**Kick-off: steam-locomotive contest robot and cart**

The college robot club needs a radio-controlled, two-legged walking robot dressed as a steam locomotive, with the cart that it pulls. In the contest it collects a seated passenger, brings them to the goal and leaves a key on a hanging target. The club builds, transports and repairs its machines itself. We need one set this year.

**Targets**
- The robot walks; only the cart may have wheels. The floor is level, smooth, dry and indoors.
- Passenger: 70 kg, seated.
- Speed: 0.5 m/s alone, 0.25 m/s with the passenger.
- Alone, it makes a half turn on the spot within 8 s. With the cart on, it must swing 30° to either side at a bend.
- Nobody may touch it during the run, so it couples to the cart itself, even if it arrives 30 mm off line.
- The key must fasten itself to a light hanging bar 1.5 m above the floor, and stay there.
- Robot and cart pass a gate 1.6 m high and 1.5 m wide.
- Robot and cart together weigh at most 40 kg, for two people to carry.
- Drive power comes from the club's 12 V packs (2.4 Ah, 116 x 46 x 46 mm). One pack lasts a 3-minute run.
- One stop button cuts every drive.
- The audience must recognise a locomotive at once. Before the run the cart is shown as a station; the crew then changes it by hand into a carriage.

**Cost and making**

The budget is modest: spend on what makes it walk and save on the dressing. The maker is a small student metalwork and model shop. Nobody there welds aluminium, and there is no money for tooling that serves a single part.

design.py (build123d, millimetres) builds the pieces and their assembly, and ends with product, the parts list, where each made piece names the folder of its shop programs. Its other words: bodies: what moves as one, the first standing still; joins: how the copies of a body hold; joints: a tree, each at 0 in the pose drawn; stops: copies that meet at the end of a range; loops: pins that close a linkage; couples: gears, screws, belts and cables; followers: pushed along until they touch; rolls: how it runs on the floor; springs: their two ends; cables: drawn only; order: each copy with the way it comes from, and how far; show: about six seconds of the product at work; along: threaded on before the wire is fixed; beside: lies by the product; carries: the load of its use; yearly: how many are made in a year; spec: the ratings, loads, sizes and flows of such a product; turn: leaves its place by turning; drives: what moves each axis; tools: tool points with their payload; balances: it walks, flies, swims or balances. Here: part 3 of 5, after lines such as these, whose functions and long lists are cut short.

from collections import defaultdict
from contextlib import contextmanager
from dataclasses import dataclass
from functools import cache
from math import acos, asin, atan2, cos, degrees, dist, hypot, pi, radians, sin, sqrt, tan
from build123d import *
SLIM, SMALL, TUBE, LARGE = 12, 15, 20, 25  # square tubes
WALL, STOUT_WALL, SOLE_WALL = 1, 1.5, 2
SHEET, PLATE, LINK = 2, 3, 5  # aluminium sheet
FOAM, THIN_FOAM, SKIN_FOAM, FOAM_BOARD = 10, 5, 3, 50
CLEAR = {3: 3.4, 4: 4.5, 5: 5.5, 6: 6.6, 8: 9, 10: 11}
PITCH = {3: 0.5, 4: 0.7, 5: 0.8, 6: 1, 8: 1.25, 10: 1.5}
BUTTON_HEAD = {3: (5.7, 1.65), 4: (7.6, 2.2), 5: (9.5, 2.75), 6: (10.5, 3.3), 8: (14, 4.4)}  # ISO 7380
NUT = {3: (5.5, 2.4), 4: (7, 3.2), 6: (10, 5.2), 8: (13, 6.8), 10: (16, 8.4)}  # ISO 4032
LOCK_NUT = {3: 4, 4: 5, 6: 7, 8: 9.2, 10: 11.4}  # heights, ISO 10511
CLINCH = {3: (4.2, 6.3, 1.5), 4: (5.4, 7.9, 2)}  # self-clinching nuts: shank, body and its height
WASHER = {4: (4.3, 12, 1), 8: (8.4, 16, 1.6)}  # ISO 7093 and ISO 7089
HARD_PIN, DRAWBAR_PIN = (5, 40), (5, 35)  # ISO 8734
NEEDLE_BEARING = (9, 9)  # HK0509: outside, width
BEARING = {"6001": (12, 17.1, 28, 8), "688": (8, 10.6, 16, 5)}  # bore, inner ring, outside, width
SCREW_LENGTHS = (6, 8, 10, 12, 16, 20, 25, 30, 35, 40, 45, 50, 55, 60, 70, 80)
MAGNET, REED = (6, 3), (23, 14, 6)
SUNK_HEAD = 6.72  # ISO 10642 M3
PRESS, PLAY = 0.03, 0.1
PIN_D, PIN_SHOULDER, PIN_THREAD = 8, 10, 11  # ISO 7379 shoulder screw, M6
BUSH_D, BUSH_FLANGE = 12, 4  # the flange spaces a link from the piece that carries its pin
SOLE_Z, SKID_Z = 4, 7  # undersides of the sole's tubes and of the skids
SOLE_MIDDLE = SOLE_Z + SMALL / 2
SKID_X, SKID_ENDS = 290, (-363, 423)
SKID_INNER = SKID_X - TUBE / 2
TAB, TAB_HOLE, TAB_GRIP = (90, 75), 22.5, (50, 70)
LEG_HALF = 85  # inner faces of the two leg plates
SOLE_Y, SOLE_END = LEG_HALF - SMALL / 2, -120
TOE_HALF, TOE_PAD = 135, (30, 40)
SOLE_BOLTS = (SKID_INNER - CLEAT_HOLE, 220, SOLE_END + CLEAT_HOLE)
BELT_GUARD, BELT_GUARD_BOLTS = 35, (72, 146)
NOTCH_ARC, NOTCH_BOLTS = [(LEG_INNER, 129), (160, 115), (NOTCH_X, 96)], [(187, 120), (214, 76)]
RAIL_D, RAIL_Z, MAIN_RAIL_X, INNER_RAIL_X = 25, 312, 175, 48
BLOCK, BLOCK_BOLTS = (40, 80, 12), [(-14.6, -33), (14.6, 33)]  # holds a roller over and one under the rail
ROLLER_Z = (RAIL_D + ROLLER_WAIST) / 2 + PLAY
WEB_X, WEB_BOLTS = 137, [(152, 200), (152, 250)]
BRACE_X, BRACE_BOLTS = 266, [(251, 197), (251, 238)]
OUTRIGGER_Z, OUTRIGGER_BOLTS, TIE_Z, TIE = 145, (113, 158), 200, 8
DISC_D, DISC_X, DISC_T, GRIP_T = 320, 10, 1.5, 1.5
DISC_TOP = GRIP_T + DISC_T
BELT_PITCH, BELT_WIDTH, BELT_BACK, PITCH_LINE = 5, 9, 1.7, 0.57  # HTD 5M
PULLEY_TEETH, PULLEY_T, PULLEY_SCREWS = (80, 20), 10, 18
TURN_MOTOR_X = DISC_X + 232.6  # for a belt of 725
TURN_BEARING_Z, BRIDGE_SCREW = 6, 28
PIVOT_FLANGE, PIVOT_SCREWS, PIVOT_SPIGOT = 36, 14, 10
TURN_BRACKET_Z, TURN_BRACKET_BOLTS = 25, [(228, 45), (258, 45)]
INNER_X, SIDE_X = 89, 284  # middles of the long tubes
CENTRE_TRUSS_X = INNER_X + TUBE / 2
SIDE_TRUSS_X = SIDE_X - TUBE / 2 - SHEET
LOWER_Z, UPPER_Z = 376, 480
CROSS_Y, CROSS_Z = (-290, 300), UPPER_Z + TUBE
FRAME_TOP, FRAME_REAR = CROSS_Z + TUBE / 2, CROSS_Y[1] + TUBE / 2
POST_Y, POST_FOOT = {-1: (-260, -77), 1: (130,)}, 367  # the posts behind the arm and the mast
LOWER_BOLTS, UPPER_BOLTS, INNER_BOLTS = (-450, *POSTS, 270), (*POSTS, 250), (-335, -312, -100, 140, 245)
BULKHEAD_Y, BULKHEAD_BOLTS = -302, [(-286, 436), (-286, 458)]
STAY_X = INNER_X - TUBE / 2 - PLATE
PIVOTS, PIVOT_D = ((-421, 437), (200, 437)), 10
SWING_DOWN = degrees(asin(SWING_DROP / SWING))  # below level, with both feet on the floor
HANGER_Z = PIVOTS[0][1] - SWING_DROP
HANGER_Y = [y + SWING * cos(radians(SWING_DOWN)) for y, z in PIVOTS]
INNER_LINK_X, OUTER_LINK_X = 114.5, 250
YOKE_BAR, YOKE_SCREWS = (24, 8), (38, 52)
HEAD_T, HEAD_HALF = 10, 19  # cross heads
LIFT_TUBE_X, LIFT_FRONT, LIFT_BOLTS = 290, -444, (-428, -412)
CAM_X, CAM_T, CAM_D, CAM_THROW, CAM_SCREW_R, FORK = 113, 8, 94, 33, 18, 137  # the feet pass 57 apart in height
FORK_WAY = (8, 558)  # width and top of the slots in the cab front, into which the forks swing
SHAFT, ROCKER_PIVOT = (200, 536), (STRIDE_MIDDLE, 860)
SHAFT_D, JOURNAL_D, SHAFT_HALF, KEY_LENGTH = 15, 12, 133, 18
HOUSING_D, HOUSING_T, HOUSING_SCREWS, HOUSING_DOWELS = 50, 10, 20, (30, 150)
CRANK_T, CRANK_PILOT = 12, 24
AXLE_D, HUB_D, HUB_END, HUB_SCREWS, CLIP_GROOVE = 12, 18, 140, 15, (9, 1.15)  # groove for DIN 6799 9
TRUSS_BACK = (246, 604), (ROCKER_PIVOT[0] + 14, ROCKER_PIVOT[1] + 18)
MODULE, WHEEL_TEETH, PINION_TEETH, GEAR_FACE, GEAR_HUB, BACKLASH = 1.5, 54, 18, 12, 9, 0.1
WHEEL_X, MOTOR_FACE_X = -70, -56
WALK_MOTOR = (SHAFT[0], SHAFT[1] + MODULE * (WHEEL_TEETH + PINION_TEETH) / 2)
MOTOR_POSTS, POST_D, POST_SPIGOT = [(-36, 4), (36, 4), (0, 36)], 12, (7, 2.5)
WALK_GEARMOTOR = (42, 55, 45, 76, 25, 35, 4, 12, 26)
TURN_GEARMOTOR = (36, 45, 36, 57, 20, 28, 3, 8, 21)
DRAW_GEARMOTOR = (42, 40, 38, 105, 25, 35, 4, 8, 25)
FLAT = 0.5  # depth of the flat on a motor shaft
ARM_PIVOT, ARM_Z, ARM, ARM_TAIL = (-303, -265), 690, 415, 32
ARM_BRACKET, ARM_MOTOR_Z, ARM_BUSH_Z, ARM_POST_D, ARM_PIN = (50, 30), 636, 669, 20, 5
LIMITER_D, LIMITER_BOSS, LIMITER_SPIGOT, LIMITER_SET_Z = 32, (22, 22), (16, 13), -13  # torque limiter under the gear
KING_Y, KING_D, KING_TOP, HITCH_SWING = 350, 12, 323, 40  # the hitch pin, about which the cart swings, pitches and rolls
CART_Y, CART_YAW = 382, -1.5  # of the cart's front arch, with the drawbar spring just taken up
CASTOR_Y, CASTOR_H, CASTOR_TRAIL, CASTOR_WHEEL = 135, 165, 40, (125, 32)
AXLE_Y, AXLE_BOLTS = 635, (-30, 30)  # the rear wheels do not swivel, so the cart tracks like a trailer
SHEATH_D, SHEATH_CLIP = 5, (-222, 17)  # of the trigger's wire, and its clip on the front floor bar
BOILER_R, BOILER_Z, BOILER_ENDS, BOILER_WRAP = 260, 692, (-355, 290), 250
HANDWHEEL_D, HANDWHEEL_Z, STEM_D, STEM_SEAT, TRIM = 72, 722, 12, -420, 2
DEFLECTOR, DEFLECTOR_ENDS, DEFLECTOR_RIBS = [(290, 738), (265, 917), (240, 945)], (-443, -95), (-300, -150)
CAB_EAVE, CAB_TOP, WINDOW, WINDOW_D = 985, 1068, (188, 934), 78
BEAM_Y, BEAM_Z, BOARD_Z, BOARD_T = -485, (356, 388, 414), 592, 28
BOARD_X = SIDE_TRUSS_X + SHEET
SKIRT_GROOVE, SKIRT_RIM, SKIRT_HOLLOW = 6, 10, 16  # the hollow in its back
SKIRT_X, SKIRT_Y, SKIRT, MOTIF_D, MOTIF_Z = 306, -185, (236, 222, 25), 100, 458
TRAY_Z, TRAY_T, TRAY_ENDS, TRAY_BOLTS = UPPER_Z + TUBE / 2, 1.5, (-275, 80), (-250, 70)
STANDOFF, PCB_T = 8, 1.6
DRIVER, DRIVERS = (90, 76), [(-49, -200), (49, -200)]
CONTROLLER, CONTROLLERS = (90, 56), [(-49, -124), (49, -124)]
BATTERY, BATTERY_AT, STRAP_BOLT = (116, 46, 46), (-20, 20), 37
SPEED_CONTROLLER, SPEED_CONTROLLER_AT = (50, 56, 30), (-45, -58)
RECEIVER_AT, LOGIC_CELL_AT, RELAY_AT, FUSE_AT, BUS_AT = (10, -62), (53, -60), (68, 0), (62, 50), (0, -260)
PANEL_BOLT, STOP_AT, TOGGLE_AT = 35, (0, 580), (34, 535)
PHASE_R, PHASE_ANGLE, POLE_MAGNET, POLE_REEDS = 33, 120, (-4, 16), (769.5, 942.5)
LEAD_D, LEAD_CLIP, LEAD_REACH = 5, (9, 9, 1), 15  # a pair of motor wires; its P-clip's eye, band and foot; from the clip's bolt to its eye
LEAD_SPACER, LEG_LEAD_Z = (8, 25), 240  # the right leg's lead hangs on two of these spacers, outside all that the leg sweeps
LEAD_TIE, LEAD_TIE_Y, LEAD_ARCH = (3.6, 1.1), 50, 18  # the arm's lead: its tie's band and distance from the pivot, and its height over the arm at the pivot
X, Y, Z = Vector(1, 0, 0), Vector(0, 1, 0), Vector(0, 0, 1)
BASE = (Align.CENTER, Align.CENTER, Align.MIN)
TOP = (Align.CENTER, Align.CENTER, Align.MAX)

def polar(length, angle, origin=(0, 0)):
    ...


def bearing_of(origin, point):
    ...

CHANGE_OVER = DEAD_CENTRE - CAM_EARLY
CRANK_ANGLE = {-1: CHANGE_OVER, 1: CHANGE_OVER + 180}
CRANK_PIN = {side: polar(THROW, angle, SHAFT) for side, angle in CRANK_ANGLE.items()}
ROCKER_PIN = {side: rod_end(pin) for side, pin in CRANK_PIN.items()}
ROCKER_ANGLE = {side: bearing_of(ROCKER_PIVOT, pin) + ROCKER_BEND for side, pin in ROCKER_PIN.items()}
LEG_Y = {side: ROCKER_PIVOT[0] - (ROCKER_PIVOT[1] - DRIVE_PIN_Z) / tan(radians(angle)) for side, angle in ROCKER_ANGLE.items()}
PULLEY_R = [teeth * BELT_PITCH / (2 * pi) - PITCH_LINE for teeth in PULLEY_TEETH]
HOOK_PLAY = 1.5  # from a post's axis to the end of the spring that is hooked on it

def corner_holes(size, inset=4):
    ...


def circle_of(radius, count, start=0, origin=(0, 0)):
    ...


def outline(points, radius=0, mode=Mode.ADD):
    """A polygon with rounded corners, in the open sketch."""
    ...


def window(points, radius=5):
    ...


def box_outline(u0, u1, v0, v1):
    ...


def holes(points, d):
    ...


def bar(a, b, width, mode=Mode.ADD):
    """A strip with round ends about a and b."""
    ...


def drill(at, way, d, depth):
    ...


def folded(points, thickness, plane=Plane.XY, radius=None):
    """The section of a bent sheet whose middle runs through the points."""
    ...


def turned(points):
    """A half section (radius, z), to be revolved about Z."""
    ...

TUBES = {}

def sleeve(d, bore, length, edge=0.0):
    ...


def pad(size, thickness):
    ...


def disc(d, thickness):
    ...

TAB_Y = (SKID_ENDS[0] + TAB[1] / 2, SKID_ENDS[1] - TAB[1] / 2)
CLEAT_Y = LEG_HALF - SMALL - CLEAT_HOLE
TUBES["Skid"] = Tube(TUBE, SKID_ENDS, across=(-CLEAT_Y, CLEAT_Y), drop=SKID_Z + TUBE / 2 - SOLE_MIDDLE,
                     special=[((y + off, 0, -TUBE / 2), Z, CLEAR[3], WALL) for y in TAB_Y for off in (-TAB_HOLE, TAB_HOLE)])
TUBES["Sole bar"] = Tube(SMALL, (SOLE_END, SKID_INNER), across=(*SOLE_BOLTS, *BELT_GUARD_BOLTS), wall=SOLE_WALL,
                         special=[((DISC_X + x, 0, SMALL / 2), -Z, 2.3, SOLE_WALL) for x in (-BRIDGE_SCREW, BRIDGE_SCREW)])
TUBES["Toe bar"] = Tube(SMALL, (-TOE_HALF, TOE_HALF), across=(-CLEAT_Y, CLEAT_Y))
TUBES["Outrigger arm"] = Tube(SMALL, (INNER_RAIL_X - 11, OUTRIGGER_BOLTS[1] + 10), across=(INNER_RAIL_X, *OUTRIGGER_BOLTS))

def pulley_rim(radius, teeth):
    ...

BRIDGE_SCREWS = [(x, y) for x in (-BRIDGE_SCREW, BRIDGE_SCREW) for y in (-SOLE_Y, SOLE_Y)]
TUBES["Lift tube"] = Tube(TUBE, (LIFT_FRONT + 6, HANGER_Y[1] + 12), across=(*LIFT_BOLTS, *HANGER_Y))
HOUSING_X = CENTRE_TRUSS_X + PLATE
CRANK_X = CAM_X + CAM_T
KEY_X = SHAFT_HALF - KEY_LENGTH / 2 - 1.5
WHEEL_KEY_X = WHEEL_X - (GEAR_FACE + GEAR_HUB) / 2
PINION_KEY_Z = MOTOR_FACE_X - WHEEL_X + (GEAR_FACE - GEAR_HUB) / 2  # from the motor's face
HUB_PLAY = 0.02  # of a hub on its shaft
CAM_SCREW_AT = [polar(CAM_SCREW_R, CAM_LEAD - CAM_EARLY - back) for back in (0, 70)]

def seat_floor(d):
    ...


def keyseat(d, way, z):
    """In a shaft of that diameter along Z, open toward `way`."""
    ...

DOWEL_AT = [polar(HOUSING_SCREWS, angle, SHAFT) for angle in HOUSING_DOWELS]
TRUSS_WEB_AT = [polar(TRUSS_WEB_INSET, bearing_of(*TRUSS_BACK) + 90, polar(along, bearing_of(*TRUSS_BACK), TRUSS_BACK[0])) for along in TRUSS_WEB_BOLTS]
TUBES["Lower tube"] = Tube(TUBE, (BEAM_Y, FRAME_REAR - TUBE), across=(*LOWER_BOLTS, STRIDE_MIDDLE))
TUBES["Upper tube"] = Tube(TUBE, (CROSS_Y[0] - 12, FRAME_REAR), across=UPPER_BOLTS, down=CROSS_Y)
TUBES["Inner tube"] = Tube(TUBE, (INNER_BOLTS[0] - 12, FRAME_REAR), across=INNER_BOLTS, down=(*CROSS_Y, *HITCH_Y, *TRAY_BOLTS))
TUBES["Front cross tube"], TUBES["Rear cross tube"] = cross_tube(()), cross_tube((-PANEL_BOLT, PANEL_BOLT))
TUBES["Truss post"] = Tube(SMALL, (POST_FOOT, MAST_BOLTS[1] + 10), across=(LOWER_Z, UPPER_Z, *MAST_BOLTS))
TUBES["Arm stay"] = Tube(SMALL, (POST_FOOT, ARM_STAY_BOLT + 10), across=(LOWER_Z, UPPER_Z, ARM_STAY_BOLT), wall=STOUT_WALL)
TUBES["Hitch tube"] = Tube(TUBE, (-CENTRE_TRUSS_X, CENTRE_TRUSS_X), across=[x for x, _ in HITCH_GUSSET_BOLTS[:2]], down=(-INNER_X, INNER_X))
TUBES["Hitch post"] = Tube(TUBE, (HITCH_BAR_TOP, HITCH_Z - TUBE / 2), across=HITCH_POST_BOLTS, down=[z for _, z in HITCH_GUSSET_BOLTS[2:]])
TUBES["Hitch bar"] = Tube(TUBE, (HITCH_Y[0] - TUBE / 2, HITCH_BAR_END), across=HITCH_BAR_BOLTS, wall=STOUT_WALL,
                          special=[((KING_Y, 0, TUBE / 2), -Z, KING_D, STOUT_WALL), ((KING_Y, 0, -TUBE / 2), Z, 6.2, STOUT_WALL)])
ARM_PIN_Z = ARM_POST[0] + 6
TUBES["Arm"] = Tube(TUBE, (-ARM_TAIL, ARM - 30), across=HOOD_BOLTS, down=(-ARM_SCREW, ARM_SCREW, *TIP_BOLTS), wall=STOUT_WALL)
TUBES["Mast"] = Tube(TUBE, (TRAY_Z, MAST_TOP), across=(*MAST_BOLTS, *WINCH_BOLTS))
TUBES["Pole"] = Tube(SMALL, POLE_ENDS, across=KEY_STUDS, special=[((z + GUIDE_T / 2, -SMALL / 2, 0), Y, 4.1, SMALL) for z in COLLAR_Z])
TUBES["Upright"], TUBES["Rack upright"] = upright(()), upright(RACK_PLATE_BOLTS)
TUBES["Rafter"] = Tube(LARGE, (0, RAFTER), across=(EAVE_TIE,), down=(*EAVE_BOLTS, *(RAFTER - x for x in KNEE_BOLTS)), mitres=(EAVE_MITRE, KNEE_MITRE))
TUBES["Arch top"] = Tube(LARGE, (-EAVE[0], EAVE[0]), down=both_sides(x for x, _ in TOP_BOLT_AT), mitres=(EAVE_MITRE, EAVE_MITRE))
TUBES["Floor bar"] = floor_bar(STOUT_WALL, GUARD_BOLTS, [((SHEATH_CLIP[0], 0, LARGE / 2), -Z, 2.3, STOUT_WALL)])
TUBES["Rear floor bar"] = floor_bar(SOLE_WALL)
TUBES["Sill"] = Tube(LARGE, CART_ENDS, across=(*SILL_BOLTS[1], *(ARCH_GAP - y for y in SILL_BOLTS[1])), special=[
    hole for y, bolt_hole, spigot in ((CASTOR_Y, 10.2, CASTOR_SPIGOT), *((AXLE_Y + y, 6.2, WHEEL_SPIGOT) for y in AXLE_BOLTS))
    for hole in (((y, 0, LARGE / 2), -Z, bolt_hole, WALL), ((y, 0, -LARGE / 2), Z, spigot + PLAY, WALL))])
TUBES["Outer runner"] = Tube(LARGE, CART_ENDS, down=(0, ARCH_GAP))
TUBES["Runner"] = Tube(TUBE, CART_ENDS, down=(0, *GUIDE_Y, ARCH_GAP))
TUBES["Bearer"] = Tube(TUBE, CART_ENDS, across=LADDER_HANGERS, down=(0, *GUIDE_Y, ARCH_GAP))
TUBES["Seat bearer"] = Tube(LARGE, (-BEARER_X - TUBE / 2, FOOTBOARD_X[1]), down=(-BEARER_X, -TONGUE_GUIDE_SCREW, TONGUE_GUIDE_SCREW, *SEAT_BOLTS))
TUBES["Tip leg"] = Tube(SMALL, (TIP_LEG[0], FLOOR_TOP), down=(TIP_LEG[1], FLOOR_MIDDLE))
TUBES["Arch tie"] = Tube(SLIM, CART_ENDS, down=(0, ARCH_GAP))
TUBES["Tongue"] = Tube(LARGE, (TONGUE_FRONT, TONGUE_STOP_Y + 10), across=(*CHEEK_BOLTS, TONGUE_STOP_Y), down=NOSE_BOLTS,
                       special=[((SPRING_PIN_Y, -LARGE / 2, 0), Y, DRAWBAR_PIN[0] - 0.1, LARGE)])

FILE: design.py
def make_door_stem():
    return disc(STEM_D, 15)


def make_door_handles():
    with BuildPart() as handles:
        with BuildSketch():
            Circle(STEM_D / 2 + 1)
            for angle in (-90, -106):
                bar((0, 0), polar(96, angle), 7)
        extrude(amount=TRIM)
    return handles.part


def make_handwheel():
    with BuildPart() as wheel:
        with BuildSketch():
            Circle(HANDWHEEL_D / 2)
            holes([(0, 0)], HANDWHEEL_D - 14)
            for angle in (0, 90):
                Rectangle(HANDWHEEL_D - 7, 6, rotation=angle)
        extrude(amount=PLATE)
    return wheel.part


def make_smoke_deflector():
    with BuildPart() as deflector:
        extrude(folded(DEFLECTOR, SKIN_FOAM, Plane.XZ), amount=(DEFLECTOR_ENDS[1] - DEFLECTOR_ENDS[0]) / 2, both=True)
    return deflector.part


def make_deflector_rib():
    """Between the boiler and a deflector."""
    low, high = DEFLECTOR[:2]
    up = bearing_of(low, high)
    a, b = (polar(SKIN_FOAM / 2, up + 90, polar(along, up, low)) for along in (15, 150))
    with BuildPart() as rib:
        with BuildSketch():
            outline([a, b, (150, b[1] - 30), (200, a[1] - 10)])
            holes([(0, BOILER_Z)], 2 * BOILER_R)
        extrude(amount=FOAM)
    return rib.part


def make_cab_front():
    with BuildPart() as cab:
        with BuildSketch():
            with BuildLine():
                Polyline((-BOILER_R, CAB_EAVE), (-BOILER_R, FRAME_TOP), (BOILER_R, FRAME_TOP), (BOILER_R, CAB_EAVE))
                ThreePointArc((BOILER_R, CAB_EAVE), (0, CAB_TOP), (-BOILER_R, CAB_EAVE))
            make_face()
            holes([(side * WINDOW[0], WINDOW[1]) for side in (-1, 1)], WINDOW_D + 0.1)
            window(box_outline(-45, 45, FRAME_TOP - 30, 600), 8)  # the switch panel covers this, and keeps a hand from the gears
            for side in (-1, 1):
                x = side * (INNER_LINK_X + LINK / 2)
                window(box_outline(x - FORK_WAY[0] / 2, x + FORK_WAY[0] / 2, FRAME_TOP - 30, FORK_WAY[1]), 3)
        extrude(amount=SKIN_FOAM)
    return cab.part


def make_cab_window():
    return disc(WINDOW_D, SHEET)


def make_running_board():
    """Runs forward into the curved cheek that ends at the beam."""
    front, under, rear = -337, BOARD_Z - BOARD_T, 62
    with BuildPart() as board:
        with BuildSketch():
            with BuildLine():
                Polyline((front, 520), (front, BOARD_Z), (rear - BOARD_T, BOARD_Z), (rear - BOARD_T, 636), (rear, 636), (rear, under), (front + BOARD_T, under), (front + BOARD_T, 520))
                ThreePointArc((front + BOARD_T, 520), (-345, 428), (-435, BEAM_Z[1]))
                Polyline((-435, BEAM_Z[1]), (BEAM_Y, BEAM_Z[1]), (BEAM_Y, BEAM_Z[2]), (-437, BEAM_Z[2] + 2))
                ThreePointArc((-437, BEAM_Z[2] + 2), (-365, 448), (front, 520))
            make_face()
            fillet([v for v in vertices() if dist((v.X, v.Y), (rear - BOARD_T, BOARD_Z)) < 1 or dist((v.X, v.Y), (front + BOARD_T, under)) < 1], 7)
        extrude(amount=FOAM_BOARD, dir=Z)
    return board.part

def make_rear_fender():
    with BuildPart() as fender:
        with BuildSketch():
            with BuildLine():
                Polyline((300, 556), (222, 556), (222, 645), (250, 645))
                ThreePointArc((250, 645), (263, 601), (300, 574))
                Line((300, 574), (300, 556))
            make_face()
        extrude(amount=FOAM_BOARD, dir=Z)
    return fender.part


def make_side_skirt():
    with BuildPart() as skirt:
        with BuildSketch():
            Rectangle(SKIRT[0], SKIRT[1], align=(Align.CENTER, Align.MAX))
            fillet(vertices().group_by(Axis.Y)[0], 20)
        extrude(amount=SKIRT[2])
        with BuildSketch(Plane.XY.offset(SKIRT[2])):
            for x in (-55, 0, 55):
                bar((x, -18), (x, 24 - SKIRT[1]), 12)
        extrude(amount=-SKIRT_GROOVE, mode=Mode.SUBTRACT)
        with BuildSketch():
            outline(box_outline(SKIRT_RIM - SKIRT[0] / 2, SKIRT[0] / 2 - SKIRT_RIM, SKIRT_RIM - SKIRT[1], -SKIRT_RIM), 12)
        extrude(amount=SKIRT_HOLLOW, mode=Mode.SUBTRACT)
    return skirt.part


def make_wheel_motif():
    with BuildPart() as wheel:
        with BuildSketch():
            Circle(MOTIF_D / 2)
            holes(circle_of(31, 8), 15)
            holes([(0, 0)], 12)
        extrude(amount=FOAM)
    return wheel.part


def make_front_beam():
    half = [(244, BEAM_Z[0]), (SIDE_X - 12, BEAM_Z[1] - 2), (BOARD_X + FOAM_BOARD, BEAM_Z[1] - 2), (BOARD_X + FOAM_BOARD, BEAM_Z[2])]
    with BuildPart() as beam:
        with BuildSketch():
            outline(half + [(-x, z) for x, z in half[::-1]])
        extrude(amount=FOAM)
    return beam.part


def make_arm_cover():
    with BuildPart() as cover:
        with BuildSketch():
            outline(box_outline(-213, -70, BOARD_Z - 14, ARM_Z - 14), 3)
        extrude(amount=THIN_FOAM)
    return cover.part


# ================================================================ electrics
BOARD_POSTS = [(x + u, y + v) for size, places in ((DRIVER, DRIVERS), (CONTROLLER, CONTROLLERS)) for x, y in places for u, v in corner_holes(size)]
BATTERY_POSTS = [(BATTERY_AT[0] + end * (BATTERY[0] / 2 + 2.3), BATTERY_AT[1]) for end in (-1, 1)]
STRAP_BOLTS = [(BATTERY_AT[0], BATTERY_AT[1] + y) for y in (-STRAP_BOLT, STRAP_BOLT)]
EAR = 5  # from a bought unit's side to the hole in its fixing ear
UNITS = {  # place, size, the side or sides on which it has fixing ears
    "Speed controller": (SPEED_CONTROLLER_AT, SPEED_CONTROLLER, (-1, 1)),
    "Power relay": (RELAY_AT, (28, 28, 26), (-1,)),
    "Fuse holder": (FUSE_AT, (22, 30, 18), (-1,)),
    "Logic cell holder": (LOGIC_CELL_AT, (30, 54, 20), (-1, 1)),
    "Terminal block": (BUS_AT, (70, 18, 20), (-1, 1)),
}
UNIT_BOLTS = [(x + side * (size[0] / 2 + EAR), y) for (x, y), size, sides in UNITS.values() for side in sides]


def make_tray():
    with BuildPart() as tray:
        with BuildSketch():
            outline(box_outline(1 - CENTRE_TRUSS_X, CENTRE_TRUSS_X - 1, *TRAY_ENDS), 4)
            holes([(side * INNER_X, y) for side in (-1, 1) for y in TRAY_BOLTS], CLEAR[4])
            holes(BOARD_POSTS + BATTERY_POSTS + UNIT_BOLTS, CLINCH[3][0])
            holes(STRAP_BOLTS, CLINCH[4][0])
            for (width, depth), places in ((DRIVER, DRIVERS), (CONTROLLER, CONTROLLERS)):
                with Locations(*places):
                    RectangleRounded(width - 22, depth - 14, 6, mode=Mode.SUBTRACT)
            for at, size in ((SPEED_CONTROLLER_AT, SPEED_CONTROLLER), (LOGIC_CELL_AT, UNITS["Logic cell holder"][1]), (BATTERY_AT, BATTERY)):
                with Locations(at):
                    RectangleRounded(size[0] - 12, size[1] - 16, 6, mode=Mode.SUBTRACT)
            window(box_outline(-76, -32, 52, 72), 6)
            window(box_outline(-8, 34, 52, 72), 6)
        extrude(amount=TRAY_T)
    return tray.part


def make_battery_pad():
    return pad(BATTERY[:2], SHEET)


def make_battery_strap():
    y, z, end = (BATTERY[1] + STOUT_WALL) / 2 + 2, SHEET + BATTERY[2] + STOUT_WALL / 2, STRAP_BOLT + 7
    with BuildPart() as strap:
        extrude(folded([(-end, STOUT_WALL / 2), (-y, STOUT_WALL / 2), (-y, z), (y, z), (y, STOUT_WALL / 2), (end, STOUT_WALL / 2)], STOUT_WALL, Plane.YZ), amount=15, both=True)
        for at in (-STRAP_BOLT, STRAP_BOLT):
            drill((0, at, 0), Z, CLEAR[4], STOUT_WALL)
    return strap.part


def make_switch_panel():
    with BuildPart() as panel:
        with BuildSketch():
            outline(box_outline(-48, 48, TRAY_Z, 604), 5)
            holes([(side * PANEL_BOLT, CROSS_Z) for side in (-1, 1)], CLEAR[4])
            holes([STOP_AT], 22.3)
            holes([TOGGLE_AT], 6.2)
        extrude(amount=SHEET)
    return panel.part


def circuit_board(size):
    with BuildPart() as board:
        with BuildSketch():
            Rectangle(*size)
            holes(corner_holes(size), 3.2)
        extrude(amount=PCB_T)
    return board.part


def make_driver_board():
    """Two channels: a relay sets the direction and a MOSFET the speed."""
    return circuit_board(DRIVER)


def make_controller_board():
    return circuit_board(CONTROLLER)


# ================================================================ bought parts, to their outer sizes
@cache
def button_screw(size, length):
    d, height = BUTTON_HEAD[size]
    with BuildPart() as screw:
        with BuildSketch(Plane.XZ):
            with BuildLine():
                Polyline((0.2 * d, height), (0, height), (0, -length), (size / 2, -length), (size / 2, 0), (d / 2, 0), (d / 2, 0.15 * height))
                ThreePointArc((d / 2, 0.15 * height), (0.37 * d, 0.7 * height), (0.2 * d, height))
            make_face()
        revolve(axis=Axis.Z)
    return screw.part


def sunk_screw(length):
    with BuildPart() as screw:
        revolve(turned([(0, 0), (0, -length), (1.5, -length), (1.5, 1.5 - SUNK_HEAD / 2), (SUNK_HEAD / 2, 0)]), Axis.Z)
    return screw.part


def headed(d, length, head_d=0, head=0):
    with BuildPart() as screw:
        Cylinder(d / 2, length, align=TOP)
        if head:
            Cylinder(head_d / 2, head, align=BASE)
    return screw.part


def shoulder_screw():
    with BuildPart() as screw:
        add(headed(PIN_D, PIN_SHOULDER, 13, 5.5))
        Cylinder(3, PIN_SHOULDER + PIN_THREAD, align=TOP)
    return screw.part


def hex_nut(size, height=None):
    with BuildPart() as nut:
        with BuildSketch():
            RegularPolygon(NUT[size][0] / 2, 6, major_radius=False)
            holes([(0, 0)], size)
        extrude(amount=height or NUT[size][1])
    return nut.part


def washer(size):
    bore, d, thickness = WASHER[size]
    return sleeve(d, bore, thickness)


def e_clip():
    with BuildPart() as clip:
        with BuildSketch():
            Circle(18.5 / 2)
            holes([(0, 0)], CLIP_GROOVE[0])
            window([(0, 0), (10, -7.5), (10, 7.5)], 0)
        extrude(amount=1.1)
    return clip.part


def parallel_key(size):
    with BuildPart() as key:
        with BuildSketch():
            SlotOverall(KEY_LENGTH, size)
        extrude(amount=size)
    return key.part


def bearing_ring(name, outer):
    bore, inner, outside, width = BEARING[name]
    return sleeve(outside, inner + 0.2, width) if outer else sleeve(inner, bore, width)


def gearmotor_case(motor):
    """Its face on z = 0; the shaft stands up from it."""
    head_d, head, can_d, can, pilot, circle, screw, shaft, _ = motor
    with BuildPart() as case:
        revolve(turned([(0, -8), (0, -head - can - 4), (7, -head - can - 4), (7, -head - can), (can_d / 2, -head - can), (can_d / 2, -head - 1), (head_d / 2 - 1, -head - 1), (head_d / 2 - 1, -head), (head_d / 2, -head),
                        (head_d / 2, 0), (pilot / 2, 0), (pilot / 2, 2), (shaft / 2 + 0.05, 2), (shaft / 2 + 0.05, -8)]), Axis.Z)
        for at in circle_of(circle / 2, 4, 45):
            drill((*at, 0), -Z, screw, 8)
        with Locations(*((x, 0, -head - can) for x in (-12, 12))):
            Box(1, 5, 6, align=TOP)  # terminals
    return case.part


def motor_shaft(d, length):
    """With its flat toward +x."""
    with BuildPart() as shaft:
        with Locations((0, 0, -8)):
            Cylinder(d / 2, length + 8, align=BASE)
        with Locations((d - FLAT, 0, 4)):
            Box(d, d, length, align=BASE, mode=Mode.SUBTRACT)
    return shaft.part


def keyed_shaft(d, length):
    with BuildPart() as shaft:
        with Locations((0, 0, -8)):
            Cylinder(d / 2, length + 8, align=BASE)
        keyseat(d, X, PINION_KEY_Z)
    return shaft.part


def pinned_shaft(d, length):
    with BuildPart() as shaft:
        add(motor_shaft(d, length))
        drill((-d, 0, ARM_PIN_Z - ARM_MOTOR_Z), X, ARM_PIN + 0.05, 2 * d)
    return shaft.part


def worm_case(motor):
    (width, length, height), inset, (can_d, can), (shaft, _), screws = motor
    with BuildPart() as case:
        with Locations((0, length / 2 - inset, 0)):
            Box(width, length, height, align=TOP)
        with Locations(Plane((0, length - inset, -height / 2), z_dir=Y)):
            Cylinder(can_d / 2, can, align=BASE)
        with Locations(*((x, length - inset + can + 2, -height / 2) for x in (-9, 9))):
            Box(1, 6, 4)  # terminals
        drill((0, 0, 0), -Z, shaft + PLAY, 8)
        for at in screws:
            drill((*at, 0), -Z, 4, 8)
    return case.part


def limiter_hub():
    """The gear lies on z = 0, on the lining of its flange."""
    (boss, depth), (spigot, height), bore = LIMITER_BOSS, LIMITER_SPIGOT, (DRAW_GEARMOTOR[7] + HUB_PLAY) / 2
    with BuildPart() as hub:
        revolve(turned([(bore, -depth), (boss / 2, -depth), (boss / 2, -4), (LIMITER_D / 2, -4), (LIMITER_D / 2, 0), (spigot / 2, 0), (spigot / 2, height), (bore, height)]), Axis.Z)
        drill((boss / 2, 0, LIMITER_SET_Z), -X, 5, boss / 2)
    return hub.part


def limiter_nut():
    """With its lining and disc spring."""
    with BuildPart() as nut:
        Cylinder(LIMITER_D / 2, 3, align=BASE)
        with BuildSketch():
            RegularPolygon(12, 6, major_radius=False)
        extrude(amount=7)
        drill((0, 0, 0), Z, LIMITER_SPIGOT[0], 7)
    return nut.part


def motor_pulley():
    r = PULLEY_R[1]
    with BuildPart() as pulley:
        with BuildSketch():
            add(pulley_rim(r, PULLEY_TEETH[1]))
        extrude(amount=PULLEY_T)
        for z in (-1, PULLEY_T):
            with Locations((0, 0, z)):
                Cylinder(r + 2.5, 1, align=BASE)
        Cylinder(10, PULLEY_T + 8.5, align=BASE)
        drill((0, 0, -1), Z, TURN_GEARMOTOR[7] + 0.02, 30)
        for way in (X, Y):
            drill(10 * way + (PULLEY_T + 4.5) * Z, -way, 4, 10)
    return pulley.part


def timing_belt():
    """Its back, which lies on the tips of the pulleys' teeth."""
    span = TURN_MOTOR_X - DISC_X
    lean = degrees(acos((PULLEY_R[0] - PULLEY_R[1]) / span))
    large, small = (r + BELT_BACK / 2 for r in PULLEY_R)
    with BuildPart() as belt:
        with BuildSketch():
            for grow, mode in ((BELT_BACK / 2, Mode.ADD), (-BELT_BACK / 2, Mode.SUBTRACT)):
                with BuildLine():
                    CenterArc((0, 0), large + grow, lean, 360 - 2 * lean)
                    CenterArc((span, 0), small + grow, -lean, 2 * lean)
                    for turn in (lean, -lean):
                        Line(polar(large + grow, turn), polar(small + grow, turn, (span, 0)))
                make_face(mode=mode)
        extrude(amount=BELT_WIDTH, dir=Z)
    return belt.part


def castor_stem():
    with BuildPart() as stem:
        Cylinder(24, 8, align=TOP)
        Cylinder(5, 78, align=BASE)
    return stem.part


CASTOR_AXLE = (0, CASTOR_TRAIL, CASTOR_WHEEL[0] / 2 - CASTOR_H)


def castor_fork():
    half, (_, y, z) = CASTOR_WHEEL[1] / 2 + 2, CASTOR_AXLE
    with BuildPart() as fork:
        with BuildSketch(Plane.YZ):
            outline([(-22, -14), (-22, -36), (y - 8, z - 11), (y + 12, z - 6), (34, -30), (22, -14)], 4)
        extrude(amount=half + 2.5, both=True)
        with Locations((0, 0, -20)):
            Box(2 * half, 200, 200, align=TOP, mode=Mode.SUBTRACT)
        with Locations((0, 0, -8.1)):
            Cylinder(27, 9, align=TOP)
        with Locations(Plane(CASTOR_AXLE, z_dir=X)):
            Cylinder(5, 2 * half + 10)
    return fork.part


def fixed_castor_fork():
    half, z = CASTOR_WHEEL[1] / 2 + 2, CASTOR_AXLE[2]
    with BuildPart() as fork:
        with BuildSketch(Plane.YZ):
            outline([(-42, 0), (-42, -12), (-10, z - 11), (10, z - 11), (42, -12), (42, 0)])
        extrude(amount=half + 2.5, both=True)
        with Locations((0, 0, -2.5)):
            Box(2 * half, 200, 200, align=TOP, mode=Mode.SUBTRACT)
        for y in AXLE_BOLTS:
            drill((0, y, 0), -Z, CLEAR[6], 2.5)
        with Locations(Plane((0, 0, z), z_dir=X)):
            Cylinder(5, 2 * half + 10)
    return fork.part


def castor_wheel():
    r, half = CASTOR_WHEEL[0] / 2, CASTOR_WHEEL[1] / 2
    section = [(5.1, half + 1.7), (14, half + 1.7), (18, 4), (r - 18, 4), (r - 14, half), (r - 5, half), (r - 1, half - 5), (r, half - 11)]
    with BuildPart() as wheel:
        revolve(turned(section + [(x, -z) for x, z in section[::-1]]), Axis.Z)
    return wheel.part


def brick(size):
    with BuildPart() as unit:
        with BuildSketch():
            RectangleRounded(size[0], size[1], min(size[:2]) / 8)
        extrude(amount=size[2])
    return unit.part


def eared_unit(name):
    _, size, sides = UNITS[name]
    with BuildPart() as unit:
        add(brick(size))
        with BuildSketch():
            for side in sides:
                bar((0, 0), (side * (size[0] / 2 + EAR), 0), 9)
                holes([(side * (size[0] / 2 + EAR), 0)], CLEAR[3])
        extrude(amount=2)
    return unit.part


def stop_button():
    """Panel face on z = 0."""
    with BuildPart() as button:
        revolve(turned([(0, -14), (11, -14), (11, 0), (15, 0), (15, 10), (9, 10), (9, 18), (20, 18), (20, 26), (12, 32), (0, 33)]), Axis.Z)
    return button.part


def stop_contacts():
    """Screws onto the button from behind the panel."""
    with BuildPart() as block:
        revolve(turned([(0, -42), (15, -42), (15, -SHEET), (11, -SHEET), (11, -16), (0, -16)]), Axis.Z)
    return block.part


def lock_nut(size):
    across, height = NUT[size]
    with BuildPart() as nut:
        add(hex_nut(size))
        revolve(turned([(size / 2, height), (0.47 * across, height), (0.4 * across, LOCK_NUT[size]), (size / 2, LOCK_NUT[size])]), Axis.Z)
    return nut.part


def clinch_nut(size):
    shank, body, height = CLINCH[size]
    with BuildPart() as nut:
        revolve(turned([(size / 2, -0.9), (shank / 2, -0.9), (shank / 2, 0), (body / 2, 0), (body / 2, height), (size / 2, height)]), Axis.Z)
    return nut.part


def cable_clip():
    """Its eye lies along X."""
    eye = (0, SHEATH_CLIP[1], SHEATH_D / 2 + 1.5)
    with BuildPart() as clip:
        with BuildSketch():
            outline(box_outline(-4, 4, -4, SHEATH_CLIP[1]))
            holes([(0, 0)], 3.2)
        extrude(amount=1.2)
        with Locations(Plane(eye, z_dir=X)):
            Cylinder(SHEATH_D / 2 + 1.4, 8)
            Cylinder(SHEATH_D / 2 + 0.2, 8, mode=Mode.SUBTRACT)
    return clip.part


def lead_clip():
    """Its eye lies along X; the rubber lines the eye only, so the bolt clamps steel."""
    eye, band, foot = LEAD_CLIP
    with BuildPart() as clip:
        with BuildSketch():
            outline(box_outline(-band / 2, band / 2, -band / 2, LEAD_REACH))
            holes([(0, 0)], CLEAR[4])
        extrude(amount=foot)
        with Locations(Plane((0, LEAD_REACH, eye / 2), z_dir=X)):
            Cylinder(eye / 2, band)
            Cylinder(LEAD_D / 2, band, mode=Mode.SUBTRACT)
    return clip.part


def cable_tie():
    """Drawn tight round the arm, which lies along Y, and the lead on top of it."""
    band, thickness = LEAD_TIE
    half = [(TUBE / 2, -TUBE / 2), (TUBE / 2, TUBE / 2), (LEAD_D / 4, TUBE / 2 + LEAD_D)]
    inside = half + [(-x, z) for x, z in half[::-1]]
    with BuildPart() as tie:
        with BuildSketch(Plane.XZ):
            outline(inside)
            offset(amount=thickness)
            outline(box_outline(TUBE / 2, TUBE / 2 + 4.5, -3, 3))  # head
            window(inside, 0)
        extrude(amount=band / 2, both=True)
    return tie.part


def toggle_switch():
    with BuildPart() as switch:
        with Locations((0, 0, -SHEET)):
            Box(13, 8, 11, align=TOP)
            Box(10, 0.8, 16, align=TOP)
            Cylinder(3, 8, align=BASE)
        Cylinder(1.5, 15, align=BASE)
    return switch.part


def transmitter():
    with BuildPart() as unit:
        with BuildSketch(Plane.XZ):
            outline(box_outline(-90, 90, 0, 160), 14)
        extrude(amount=26, both=True)
        with Locations(*(Plane((x, -26, 95), z_dir=-Y) for x in (-46, 46))):
            Cylinder(30, 4, align=BASE)
            Cylinder(4, 30, align=BASE)
        drill((0, -26, 32), Y, 40, 2)
    return unit.part


# ================================================================ putting it together
# Set screws, plain nuts and screws in tapped metal get medium threadlocker
PLACES, BODIES, JOINS, ORDER = defaultdict(list), defaultdict(list), [], []
FRAMES, STEPS = [Location()], [ORDER]
SIDE = {-1: "right", 1: "left"}
TONGUE = Pos(0, KING_Y) * Rot(0, 0, CART_YAW)
CART = TONGUE * Pos(0, CART_Y)


@contextmanager
def within(place):
    FRAMES.append(FRAMES[-1] * place)
    yield
    FRAMES.pop()


def point(*at):
    return (FRAMES[-1] * Pos(*at)).position


def direction(way):
    return point(*way) - point(0, 0, 0)


def step(names, way, travel=40):
    """way: where the pieces come from, or the moves from their place outward, or how they are formed in place."""
    if isinstance(way, str):
        STEPS[-1].append({"put": names, "in_place": way})
    elif isinstance(way, list):
        STEPS[-1].append({"put": names, "path": [direction(move) for move in way]})
    else:
        STEPS[-1].append({"put": names, "from": direction(way), "travel": travel})


@contextmanager
def group(name, way, travel=1000):
    """Built aside, then fitted as one."""
    STEPS.append([])
    yield
    steps = STEPS.pop()
    STEPS[-1].append({"group": name, "steps": steps})
    step(["@" + name], way, travel)


def copy_of(piece, body, place):
    PLACES[piece].append(FRAMES[-1] * place)
    BODIES[body].append(name := f"{piece}-{len(PLACES[piece])}")
    return name


def put(piece, body, place, way=Z, travel=60, **joins):
    """joins: the kind of join, and the copy or copies that it is made with."""
    step([name := copy_of(piece, body, place)], way, travel)
    for kind, others in joins.items():
        JOINS.extend([name, other, kind] for other in ([others] if isinstance(others, str) else others))
    return name


def sleeve_name(size, wall):
    return f"Crush sleeve {size}" + f"x{wall}" * (wall != WALL)


def put_tube(piece, body, place, way=Z, travel=60):
    """A square tube, with its crush sleeves pressed in beforehand."""
    sizes = TUBES[piece]
    with group(f"sleeved {piece.lower()} {len(PLACES[piece]) + 1}", way, travel):
        tube = put(piece, body, place)
        with within(place):
            for at, inward in sizes.bolt_holes():
                put(sleeve_name(sizes.size, sizes.wall), body, axial(at, inward), -inward, sizes.size + 2, press=tube)
    return tube


def put_unit(parts, place, way, turn=0):
    """A bought unit: its two parts, each (piece, body), go in together; the second may stand turned."""
    step(names := [copy_of(*parts[0], place), copy_of(*parts[1], place * Rot(0, 0, turn))], way)
    return names


def axial(at, way, x_dir=None):
    return Plane(at, x_dir=x_dir, z_dir=way).location


def screw(size, length, body, at, way):
    """Its head bears at `at`, and its shank points along `way`."""
    kind = "Cap screw" if length > 45 else "Screw"
    return put(f"{kind} M{size}x{length}", body, axial(at, -way), -way, length + 5)


def nut(size, body, at, way, kind="Lock nut"):
    return put(f"{kind} M{size}", body, axial(at, way), way, 25)


def put_washer(size, body, at, way):
    """Lies at `at` under a head whose shank points along `way`; gives the place of that head."""
    put(f"Washer M{size}", body, axial(at, -way), -way)
    return Vector(at) - way * WASHER[size][2]


def bolt(body, at, way, *layers, size=4, kind="Lock nut"):
    """Through layers of these thicknesses, from the head to the nut; two pitches stand out of a lock nut's ring."""
    grip = sum(layers)
    least = grip + (LOCK_NUT[size] if kind == "Lock nut" else NUT[size][1]) + 2 * PITCH[size]
    screw(size, next(n for n in SCREW_LENGTHS if n >= least), body, at, way)
    nut(size, body, Vector(at) + way * grip, way, kind)


def clip_lead(body, face, out, *layers, spaced=False):
    """Bolts a P-clip to the face of these layers, with its eye upright and ahead of the bolt."""
    stand, foot = LEAD_SPACER[1] * spaced, LEAD_CLIP[2]
    if spaced:
        put("Lead spacer", body, axial(face, out), out)
    put("Lead clip", body, axial(Vector(face) + out * stand, out, out.cross(Y)), out)
    bolt(body, Vector(face) + out * (stand + foot), -out, foot, stand, *layers)


def put_coil(piece, body, start, end, way):
    """An extension spring between two posts."""
    along = (Vector(end) - Vector(start)).normalized()
    put(piece, body, axial(Vector(start) + along * HOOK_PLAY, along), way)


def spring_post(body, foot, out, plate, length):
    """A screw in a tapped plate of that thickness, which takes a spring's hook and is locked by a nut."""
    with group(f"{body} spring post", out, 40):
        put(f"Screw M3x{length}", body, axial(Vector(foot) + out * length, out))
        nut(3, body, Vector(foot) + out * (plate + NUT[3][1]), -out, "Nut")


def set_screw(size, length, body, tip, way, travel=60):
    """Its tip bears at `tip`, and it goes in along `way`."""
    return put(f"Set screw M{size}x{length}", body, axial(Vector(tip) - way * length, -way), -way, travel)


def pin(body, face, way, grip=0):
    """A shoulder screw whose shoulder seats at `face`; it takes a nut behind a plate of that grip."""
    name = put("Shoulder screw", body, axial(Vector(face) - way * PIN_SHOULDER, -way), -way)
    if grip:
        nut(6, body, Vector(face) + way * grip, way, "Lock nut" if grip + LOCK_NUT[6] <= PIN_THREAD else "Nut")
    return name


def side_plate(side, x, thickness):
    """For a plate drawn in (y, z) whose inner face lies x from the middle."""
    return Plane.YZ.offset(x if side > 0 else -x - thickness).location


def cross_plate(y, thickness):
    """For a plate drawn in (x, z) whose front face lies at y."""
    return Plane.XZ.offset(-y - thickness).location


def link(side, x, origin, angle, thickness=LINK):
    return side_plate(side, x, thickness) * Pos(*origin) * Rot(0, 0, angle)


def lengthwise(x, z):
    return Pos(x, 0, z) * Rot(0, 0, 90)


def standing(x, y):
    """For a tube whose length runs up; its holes `across` then lie along x."""
    return Plane((x, y, 0), x_dir=Z, z_dir=Y).location


def half_turn(side):
    return Rot(0, 0, 90 - 90 * side)


def fit_frame():
    put_tube("Rear cross tube", "frame", Pos(0, CROSS_Y[1], CROSS_Z))
    for side in SIDE:
        for piece, x in (("Inner tube", INNER_X), ("Upper tube", SIDE_X)):
            put_tube(piece, "frame", lengthwise(side * x, UPPER_Z), -Z)
            bolt("frame", (side * x, CROSS_Y[1], FRAME_TOP), -Z, TUBE, TUBE)
        put("Centre truss", "frame", side_plate(side, CENTRE_TRUSS_X, PLATE), side * X)
        for y in INNER_BOLTS[2:]:
            bolt("frame", (side * HOUSING_X, y, UPPER_Z), -side * X, PLATE, TUBE)
        post = lambda y: [SMALL] * (y in POST_Y[side])
        with group(f"{SIDE[side]} side frame", -Z):
            put("Side truss", "frame", side_plate(side, SIDE_TRUSS_X, SHEET))
            put_tube("Lower tube", "frame", lengthwise(side * SIDE_X, LOWER_Z), side * X)
            for y in POST_Y[side]:
                put_tube("Truss post" if side > 0 else "Arm stay", "frame", standing(side * (SIDE_TRUSS_X - SMALL / 2), y), -side * X)
            for y in LOWER_BOLTS:
                bolt("frame", (side * (SIDE_TRUSS_X - sum(post(y))), y, LOWER_Z), side * X, *post(y), SHEET, TUBE)
        for y in UPPER_BOLTS:
            bolt("frame", (side * (SIDE_X + TUBE / 2), y, UPPER_Z), -side * X, TUBE, SHEET, *post(y))
        put("Bulkhead", "frame", Pos(side * (SIDE_TRUSS_X + HOUSING_X) / 2, 0), -Z)
        for at in BULKHEAD_BOLTS:
            bolt("frame", (side * BOARD_X, *at), -side * X, SHEET, SHEET)
            bolt("frame", (side * CENTRE_TRUSS_X, *at), side * X, PLATE, SHEET)
    put_tube("Front cross tube", "frame", Pos(0, CROSS_Y[0], CROSS_Z), X, 600)
    for side in SIDE:
        for x in (INNER_X, SIDE_X):
            bolt("frame", (side * x, CROSS_Y[0], FRAME_TOP), -Z, TUBE, TUBE)


def fit_main_bearing(side):
    face = axial((side * HOUSING_X, *SHAFT), side * X, Y * side)
    with group(f"{SIDE[side]} main bearing", [side * X * 40, 300 * Z]):
        housing = put("Bearing housing", "frame", face)
        put_unit([("Main bearing outer ring", "frame"), ("Main bearing inner ring", "walk")], face, -side * X)
    for at in DOWEL_AT:
        put("Dowel 3x12", "frame", axial((side * CENTRE_TRUSS_X, *at), side * X), side * X, press=housing)
    for at in circle_of(HOUSING_SCREWS, 3, 90, SHAFT):
        screw(4, 12, "frame", (side * CENTRE_TRUSS_X, *at), side * X)

def fit_walking_drive():
    shaft = axial((0, *SHAFT), X, Vector(0, *polar(1, CHANGE_OVER)))  # its x is the way of the right crank
    fit_main_bearing(-1)
    put("Reed switch", "frame", axial((-CENTRE_TRUSS_X, SHAFT[0], SHAFT[1] - PHASE_R), X, Y), X, glue="Centre truss-1")
    with within(shaft):
        with group("gear wheel", Vector(*polar(1, 90 - CHANGE_OVER))):
            wheel = put("Gear wheel", "walk", Pos(0, 0, WHEEL_X) * Rot(180, 0, 0))
            put("Magnet", "walk", Pos(*polar(PHASE_R, PHASE_ANGLE), WHEEL_X - GEAR_FACE - MAGNET[1]), -Z, glue=wheel)
        with group("main shaft", Z):
            put("Main shaft", "walk", Location())
            put("Key 5x5", "walk", axial((seat_floor(SHAFT_D), 0, WHEEL_KEY_X), X, Z), X)
        set_screw(5, 6, "walk", (-SHAFT_D / 2, 0, WHEEL_X - GEAR_FACE - GEAR_HUB / 2), X, 30)
    fit_main_bearing(1)
    with group("walking motor", [4 * X, 1000 * Z]):
        put("Motor plate", "frame", side_plate(1, MOTOR_FACE_X - PLATE, PLATE) * Pos(*WALK_MOTOR))
        motor = axial((MOTOR_FACE_X, *WALK_MOTOR), -X, -Z)
        mesh = (CHANGE_OVER - 90) * WHEEL_TEETH / PINION_TEETH + 180 / PINION_TEETH
        put_unit([("Walking motor", "frame"), ("Walking motor shaft", "walk motor")], motor, X, mesh)
        for at in circle_of(WALK_GEARMOTOR[5] / 2, 4, 45, WALK_MOTOR):
            screw(4, 10, "frame", (MOTOR_FACE_X - PLATE, *at), X)
        with within(motor * Rot(0, 0, mesh)):
            put("Key 4x4", "walk motor", axial((seat_floor(WALK_GEARMOTOR[7]), 0, PINION_KEY_Z), X, Z), X, 10)
            put("Pinion", "walk motor", Pos(0, 0, MOTOR_FACE_X - WHEEL_X))
            set_screw(5, 5, "walk motor", (-WALK_GEARMOTOR[7] / 2, 0, MOTOR_FACE_X - WHEEL_X - GEAR_HUB / 2), X)
        for u, v in MOTOR_POSTS:
            put("Motor post", "frame", axial((MOTOR_FACE_X - PLATE, WALK_MOTOR[0] + u, WALK_MOTOR[1] + v), -X), -X)
            screw(4, 12, "frame", put_washer(4, "frame", (MOTOR_FACE_X, WALK_MOTOR[0] + u, WALK_MOTOR[1] + v), -X), -X)
    for u, v in MOTOR_POSTS:
        screw(4, 12, "frame", put_washer(4, "frame", (-HOUSING_X, WALK_MOTOR[0] + u, WALK_MOTOR[1] + v), X), X)
    put("Axle spacer", "frame", axial((-CENTRE_TRUSS_X, *ROCKER_PIVOT), X))
    put("Rocker axle", "frame", axial((0, *ROCKER_PIVOT), X), X)
    back = bearing_of(*TRUSS_BACK)
    put("Truss web", "frame", axial((0, *TRUSS_BACK[0]), (0, *polar(1, back)), X), Vector(0, *polar(1, back - 90)))
    for side in SIDE:
        for at in TRUSS_WEB_AT:
            bolt("frame", (side * HOUSING_X, *at), -side * X, PLATE, WALL)
    for side, name in SIDE.items():
        out, rocker, rod = side * X, f"{name} rocker", f"{name} rod"
        along = Vector(0, *polar(1, CRANK_ANGLE[side]))
        put("Shaft spacer", "walk", axial((side * (HOUSING_X + BEARING["6001"][3]), *SHAFT), out), out)
        put("Key 4x4", "walk", axial(Vector(side * KEY_X, *SHAFT) + along * seat_floor(JOURNAL_D), along, X), along, 10)
        with group(f"{name} crank", [out * 30, 500 * Z]):
            put("Crank", "walk", axial((side * CRANK_X, *SHAFT), out, along))
            put("Cam", "walk", link(side, CAM_X, SHAFT, CRANK_ANGLE[side], CAM_T), -out)
            for at in CAM_SCREW_AT:
                screw(4, 20, "walk", (side * SHAFT_HALF, *polar(CAM_SCREW_R, CRANK_ANGLE[side] + bearing_of((0, 0), at), SHAFT)), -out)
        set_screw(5, 12, "walk", Vector(side * (CRANK_X + CRANK_T / 2), *SHAFT) - along * JOURNAL_D / 2, along)
        with group(rocker, [out * 50, 600 * Z]):
            put("Rocker", rocker, link(side, SHAFT_HALF - LINK, ROCKER_PIVOT, ROCKER_ANGLE[side]))
            put("Rocker hub", rocker, axial((side * (SHAFT_HALF - LINK), *ROCKER_PIVOT), out, Vector(0, *polar(1, ROCKER_ANGLE[side]))), -out)
            for at in circle_of(HUB_SCREWS, 3, ROCKER_ANGLE[side], ROCKER_PIVOT):
                bolt(rocker, (side * SHAFT_HALF, *at), -out, LINK, 5, size=3)
            with group(rod, out):
                to_rocker = Vector(0, *ROCKER_PIN[side]) - Vector(0, *CRANK_PIN[side])
                bar_copy = put("Connecting rod", rod, axial((side * (SHAFT_HALF + BUSH_FLANGE), *CRANK_PIN[side]), out, to_rocker))
                for at in (CRANK_PIN[side], ROCKER_PIN[side]):
                    put("Pin bush", rod, axial((side * (SHAFT_HALF + BUSH_FLANGE), *at), out), -out, press=bar_copy)
            pin(rocker, (side * SHAFT_HALF, *ROCKER_PIN[side]), -out, LINK)
        put("E-clip", "frame", axial((side * HUB_END, *ROCKER_PIVOT), out, -Z), Z)
        pin("walk", (side * SHAFT_HALF, *CRANK_PIN[side]), -out)


def fit_links(side):
    name, out = SIDE[side], side * X
    for end, pivot, y in zip(("front", "rear"), PIVOTS, HANGER_Y):
        body = f"{name} {end} links"
        with group(body, -Z):
            put("Yoke bar", body, link(side, INNER_LINK_X + LINK, pivot, -SWING_DOWN, OUTER_LINK_X - INNER_LINK_X - LINK))
            for x, away in ((INNER_LINK_X, -out), (OUTER_LINK_X, out)):
                piece = "Follower link" if (end, x) == ("rear", INNER_LINK_X) else "Swing link"
                plate = put(piece, body, link(side, x, pivot, -SWING_DOWN), away)
                far = x + LINK * (away == out)
                for along in YOKE_SCREWS:
                    screw(4, 12, body, (side * far, *polar(along, -SWING_DOWN, pivot)), -away)
                put("Rod bush", body, axial((side * x, *pivot), out), -out, press=plate)
                put("Pin bush", body, axial((side * (2 * x + LINK - far), y, HANGER_Z), away), -away, press=plate)
            put("Pivot rod", "frame", axial((side * HOUSING_X, *pivot), out), out)
        screw(5, 12, "frame", (side * CENTRE_TRUSS_X, *pivot), out)
        screw(5, 12, "frame", (side * BOARD_X, *pivot), -out)
    put("Beam stay", "frame", side_plate(side, STAY_X, PLATE), -Y)
    for y in INNER_BOLTS[:2]:
        bolt("frame", (side * HOUSING_X, y, UPPER_Z), -out, PLATE, TUBE, PLATE)


def fit_turning_plate(leg):
    """In the right leg's frame."""
    top = SOLE_Z + SMALL
    with group("turning plate", -Z):
        pulley = put("Plate pulley", "turn", Pos(DISC_X, 0, DISC_TOP))
        outer, inner = put_unit([("Plate bearing outer ring", "turn"), ("Plate bearing inner ring", leg)], Pos(DISC_X, 0, TURN_BEARING_Z), -Z)
        JOINS.append([outer, pulley, "press"])
        put("Plate pivot", leg, Pos(DISC_X, 0, TURN_BEARING_Z), press=inner)
        screw(5, 8, leg, (DISC_X, 0, TURN_BEARING_Z), Z)
        plate = put("Turning plate", "turn", Pos(DISC_X, 0, GRIP_T), -Z)
        for at in circle_of(PULLEY_SCREWS, 4, 0, (DISC_X, 0)):
            put("Countersunk screw M3x10", "turn", axial((*at, GRIP_T), -Z), -Z)
        put("Plate grip", "turn", Pos(DISC_X, 0), -Z, glue=plate)
    with group("turning motor", X):
        put("Turn motor bracket", leg, Pos(TURN_MOTOR_X, 0, TURN_BRACKET_Z))
        put_unit([("Turning motor", leg), ("Turning motor shaft", "turn motor")], axial((TURN_MOTOR_X, 0, TURN_BRACKET_Z + PLATE), -Z, X), Z)
        for at in circle_of(TURN_GEARMOTOR[5] / 2, 4, 45, (TURN_MOTOR_X, 0)):
            screw(3, 8, leg, (*at, TURN_BRACKET_Z), Z)
        put("Motor pulley", "turn motor", Pos(TURN_MOTOR_X, 0, SOLE_Z), -Z)
        set_screw(4, 6, "turn motor", (TURN_MOTOR_X + TURN_GEARMOTOR[7] / 2 - FLAT, 0, SOLE_Z + PULLEY_T + 4.5), -X)
        set_screw(4, 6, "turn motor", (TURN_MOTOR_X, TURN_GEARMOTOR[7] / 2, SOLE_Z + PULLEY_T + 4.5), -Y)
    put("Timing belt", leg, Pos(DISC_X, 0, SOLE_Z + PLAY), "wound")
    for end in (-1, 1):
        for (x, z), ankle in zip(TURN_BRACKET_BOLTS, (STOUT_WALL, 0)):
            bolt(leg, (x, end * (LEG_HALF + SHEET + ankle), z), -end * Y, ankle + SHEET, PLATE)
    put("Bridge", leg, Pos(DISC_X, 0, top))
    for at in circle_of(PIVOT_SCREWS, 4, 45, (DISC_X, 0)):
        screw(3, 6, leg, (*at, top + SHEET), -Z)
    for x, y in BRIDGE_SCREWS:
        put("Tapping screw", leg, Pos(DISC_X + x, y, top + SHEET))


ROLLERS = []  # name, leg and centre of each


def fit_slide_block(leg, piece, x, end):
    """Its two rollers turn in needle bearings on hardened pins."""
    y = end * (LEG_HALF - BLOCK[2] / 2)
    with group(f"slide block {len(PLACES['Slide block']) + 1}", -end * Y, 30):
        block = put("Slide block", leg, cross_plate(y - BLOCK[2] / 2, BLOCK[2]) * Pos(x, RAIL_Z))
        for z in (RAIL_Z - ROLLER_Z, RAIL_Z + ROLLER_Z):
            ROLLERS.append((name := f"roller {len(ROLLERS) + 1}", leg, point(x, y, z)))
            with group(name, Y, 30):
                wheel = put(piece, name, axial((x, y, z), X))
                put("Needle bearing", name, axial((x - NEEDLE_BEARING[1] / 2, y, z), X), X, press=wheel)
            put("Hardened pin", leg, axial((x - HARD_PIN[1] / 2, y, z), X), X, press=block)


def fit_leg(side):
    leg, front = f"{SIDE[side]} leg", LEG_HALF + SHEET
    with within(Pos(0, LEG_Y[side]) * half_turn(side)):
        put("Leg web", leg, Location())
        for end in (-1, 1):
            put("Leg plate", leg, cross_plate(end * (LEG_HALF + SHEET / 2) - SHEET / 2, SHEET), end * Y)
            for x, z in WEB_BOLTS:
                bolt(leg, (x, end * front, z), -end * Y, SHEET, SHEET)
        put("Leg brace", leg, Location(), X)
        for end in (-1, 1):
            for x, z in BRACE_BOLTS:
                bolt(leg, (x, end * front, z), -end * Y, SHEET, SHEET)
            put_tube("Outrigger arm", leg, Pos(0, end * SOLE_Y, OUTRIGGER_Z), -Z)
            put("Outrigger plate", leg, cross_plate(end * (LEG_HALF + PLATE / 2) - PLATE / 2, PLATE), end * Y)
            for x, plate in ((INNER_RAIL_X, PLATE), *((x, SHEET) for x in OUTRIGGER_BOLTS)):
                bolt(leg, (x, end * (LEG_HALF + plate), OUTRIGGER_Z), -end * Y, plate, SMALL)
            for piece, x, plate in (("Inner roller", INNER_RAIL_X, PLATE), ("Main roller", MAIN_RAIL_X, SHEET)):
                fit_slide_block(leg, piece, x, end)
                for u, v in BLOCK_BOLTS:
                    bolt(leg, (x + u, end * (LEG_HALF + plate), RAIL_Z + v), -end * Y, plate, BLOCK[2])
        put("Outrigger tie", leg, lengthwise(INNER_RAIL_X, TIE_Z), -X)
        for end in (-1, 1):
            screw(4, 12, leg, (INNER_RAIL_X, end * (LEG_HALF + PLATE), TIE_Z), -end * Y)
            sole = put_tube("Sole bar", leg, Pos(0, end * SOLE_Y, SOLE_MIDDLE), -Z)
            put("Ankle plate", leg, cross_plate(end * (front + STOUT_WALL / 2) - STOUT_WALL / 2, STOUT_WALL), end * Y)
            bolt(leg, (SOLE_BOLTS[1], end * (front + STOUT_WALL), SOLE_MIDDLE), -end * Y, STOUT_WALL, SHEET, SMALL)
            put("Notch doubler", leg, cross_plate(end * (LEG_HALF - WALL / 2) - WALL / 2, WALL), -end * Y, 20)
            for (x, z), ankle in zip(NOTCH_BOLTS, (0, STOUT_WALL)):
                bolt(leg, (x, end * (front + ankle), z), -end * Y, ankle + SHEET, WALL)
            for x, inward, at, plates in ((SKID_INNER, -1, SOLE_BOLTS[0], (STOUT_WALL, SHEET)), (SOLE_END, 1, SOLE_BOLTS[2], ())):
                put("Cleat", leg, axial((x, end * (LEG_HALF - SMALL), SOLE_MIDDLE), -inward * end * Z, inward * X), -Z)
                bolt(leg, (at, end * (LEG_HALF + sum(plates)), SOLE_MIDDLE), -end * Y, *plates, SMALL, SHEET)
            if side < 0:
                put("Glide tape", leg, Pos(DISC_X, end * SOLE_Y, DISC_TOP + PLAY), -Z, glue=sole)
                put("Belt guard", leg, Pos(sum(BELT_GUARD_BOLTS) / 2, end * (LEG_HALF - SMALL), SOLE_MIDDLE) * half_turn(end), -Z)
                for x in BELT_GUARD_BOLTS:
                    bolt(leg, (x, end * LEG_HALF, SOLE_MIDDLE), -end * Y, SMALL, WALL)
        toe = put_tube("Toe bar", leg, lengthwise(SOLE_END - SMALL / 2, SOLE_MIDDLE), -X)
        for end in (-1, 1):
            bolt(leg, (SOLE_END - SMALL, end * CLEAT_Y, SOLE_MIDDLE), X, SMALL, SHEET)
            piece, thickness = ("Thin toe pad", SHEET) if side < 0 else ("Toe pad", SOLE_Z)
            put(piece, leg, Pos(SOLE_END - SMALL / 2 - 4, end * (TOE_HALF - 10), SOLE_Z - thickness), -Z, glue=toe)
        if side < 0:
            fit_turning_plate(leg)
    with within(Pos(side * SKID_X, LEG_Y[side])):
        with group(f"{SIDE[side]} skid", side * X):
            put_tube("Skid", leg, lengthwise(0, SKID_Z + TUBE / 2))
            for y, end in zip(TAB_Y, (-1, 1)):
                tab = put("Skid tab", leg, Pos(0, y, SKID_Z - PLATE) * half_turn(side), -Z)
                for off in (-end * TAB_HOLE, end * TAB_HOLE):
                    put("Lock nut M3", leg, Pos(0, y + off, SKID_Z + WALL), end * Y)
                    put("Countersunk screw M3x10", leg, axial((0, y + off, SKID_Z - PLATE), -Z), -Z)
                piece, thickness = ("Thin tab grip", GRIP_T) if side < 0 else ("Tab grip", SKID_Z - PLATE)
                put(piece, leg, Pos(side * (TUBE / 2 + 2 - TAB[0] + TAB_GRIP[0] / 2), y, SKID_Z - PLATE - thickness), -Z, glue=tab)
        for end in (-1, 1):
            bolt(leg, (side * TUBE / 2, end * CLEAT_Y, SOLE_MIDDLE), -side * X, TUBE, SHEET)


def fit_lift_frame(side):
    body, out = f"{SIDE[side]} lift frame", side * X
    for piece, x in (("Main rail", MAIN_RAIL_X), ("Inner rail", INNER_RAIL_X)):
        put(piece, body, lengthwise(side * x, RAIL_Z), -Y)
    for y, end in zip(HANGER_Y, (-1, 1)):
        put("Cross head", body, axial((0, y, RAIL_Z), -side * Y, out), end * Y)
        for x in (INNER_RAIL_X, MAIN_RAIL_X):
            bolt(body, (side * x, y, RAIL_Z + HEAD_HALF), -Z, 2 * HEAD_HALF)
    put_tube("Lift tube", body, lengthwise(side * LIFT_TUBE_X, RAIL_Z), out)
    for y in HANGER_Y:
        screw(4, 30, body, (side * (LIFT_TUBE_X + TUBE / 2), y, RAIL_Z), -out)
    put("Lift end plate", body, Pos(0, 0, RAIL_Z) * Rot(0, 90 - 90 * side, 0), -Y)
    for y in LIFT_BOLTS:
        bolt(body, (side * (LIFT_TUBE_X + TUBE / 2 + SHEET), y, RAIL_Z), -out, SHEET, TUBE)
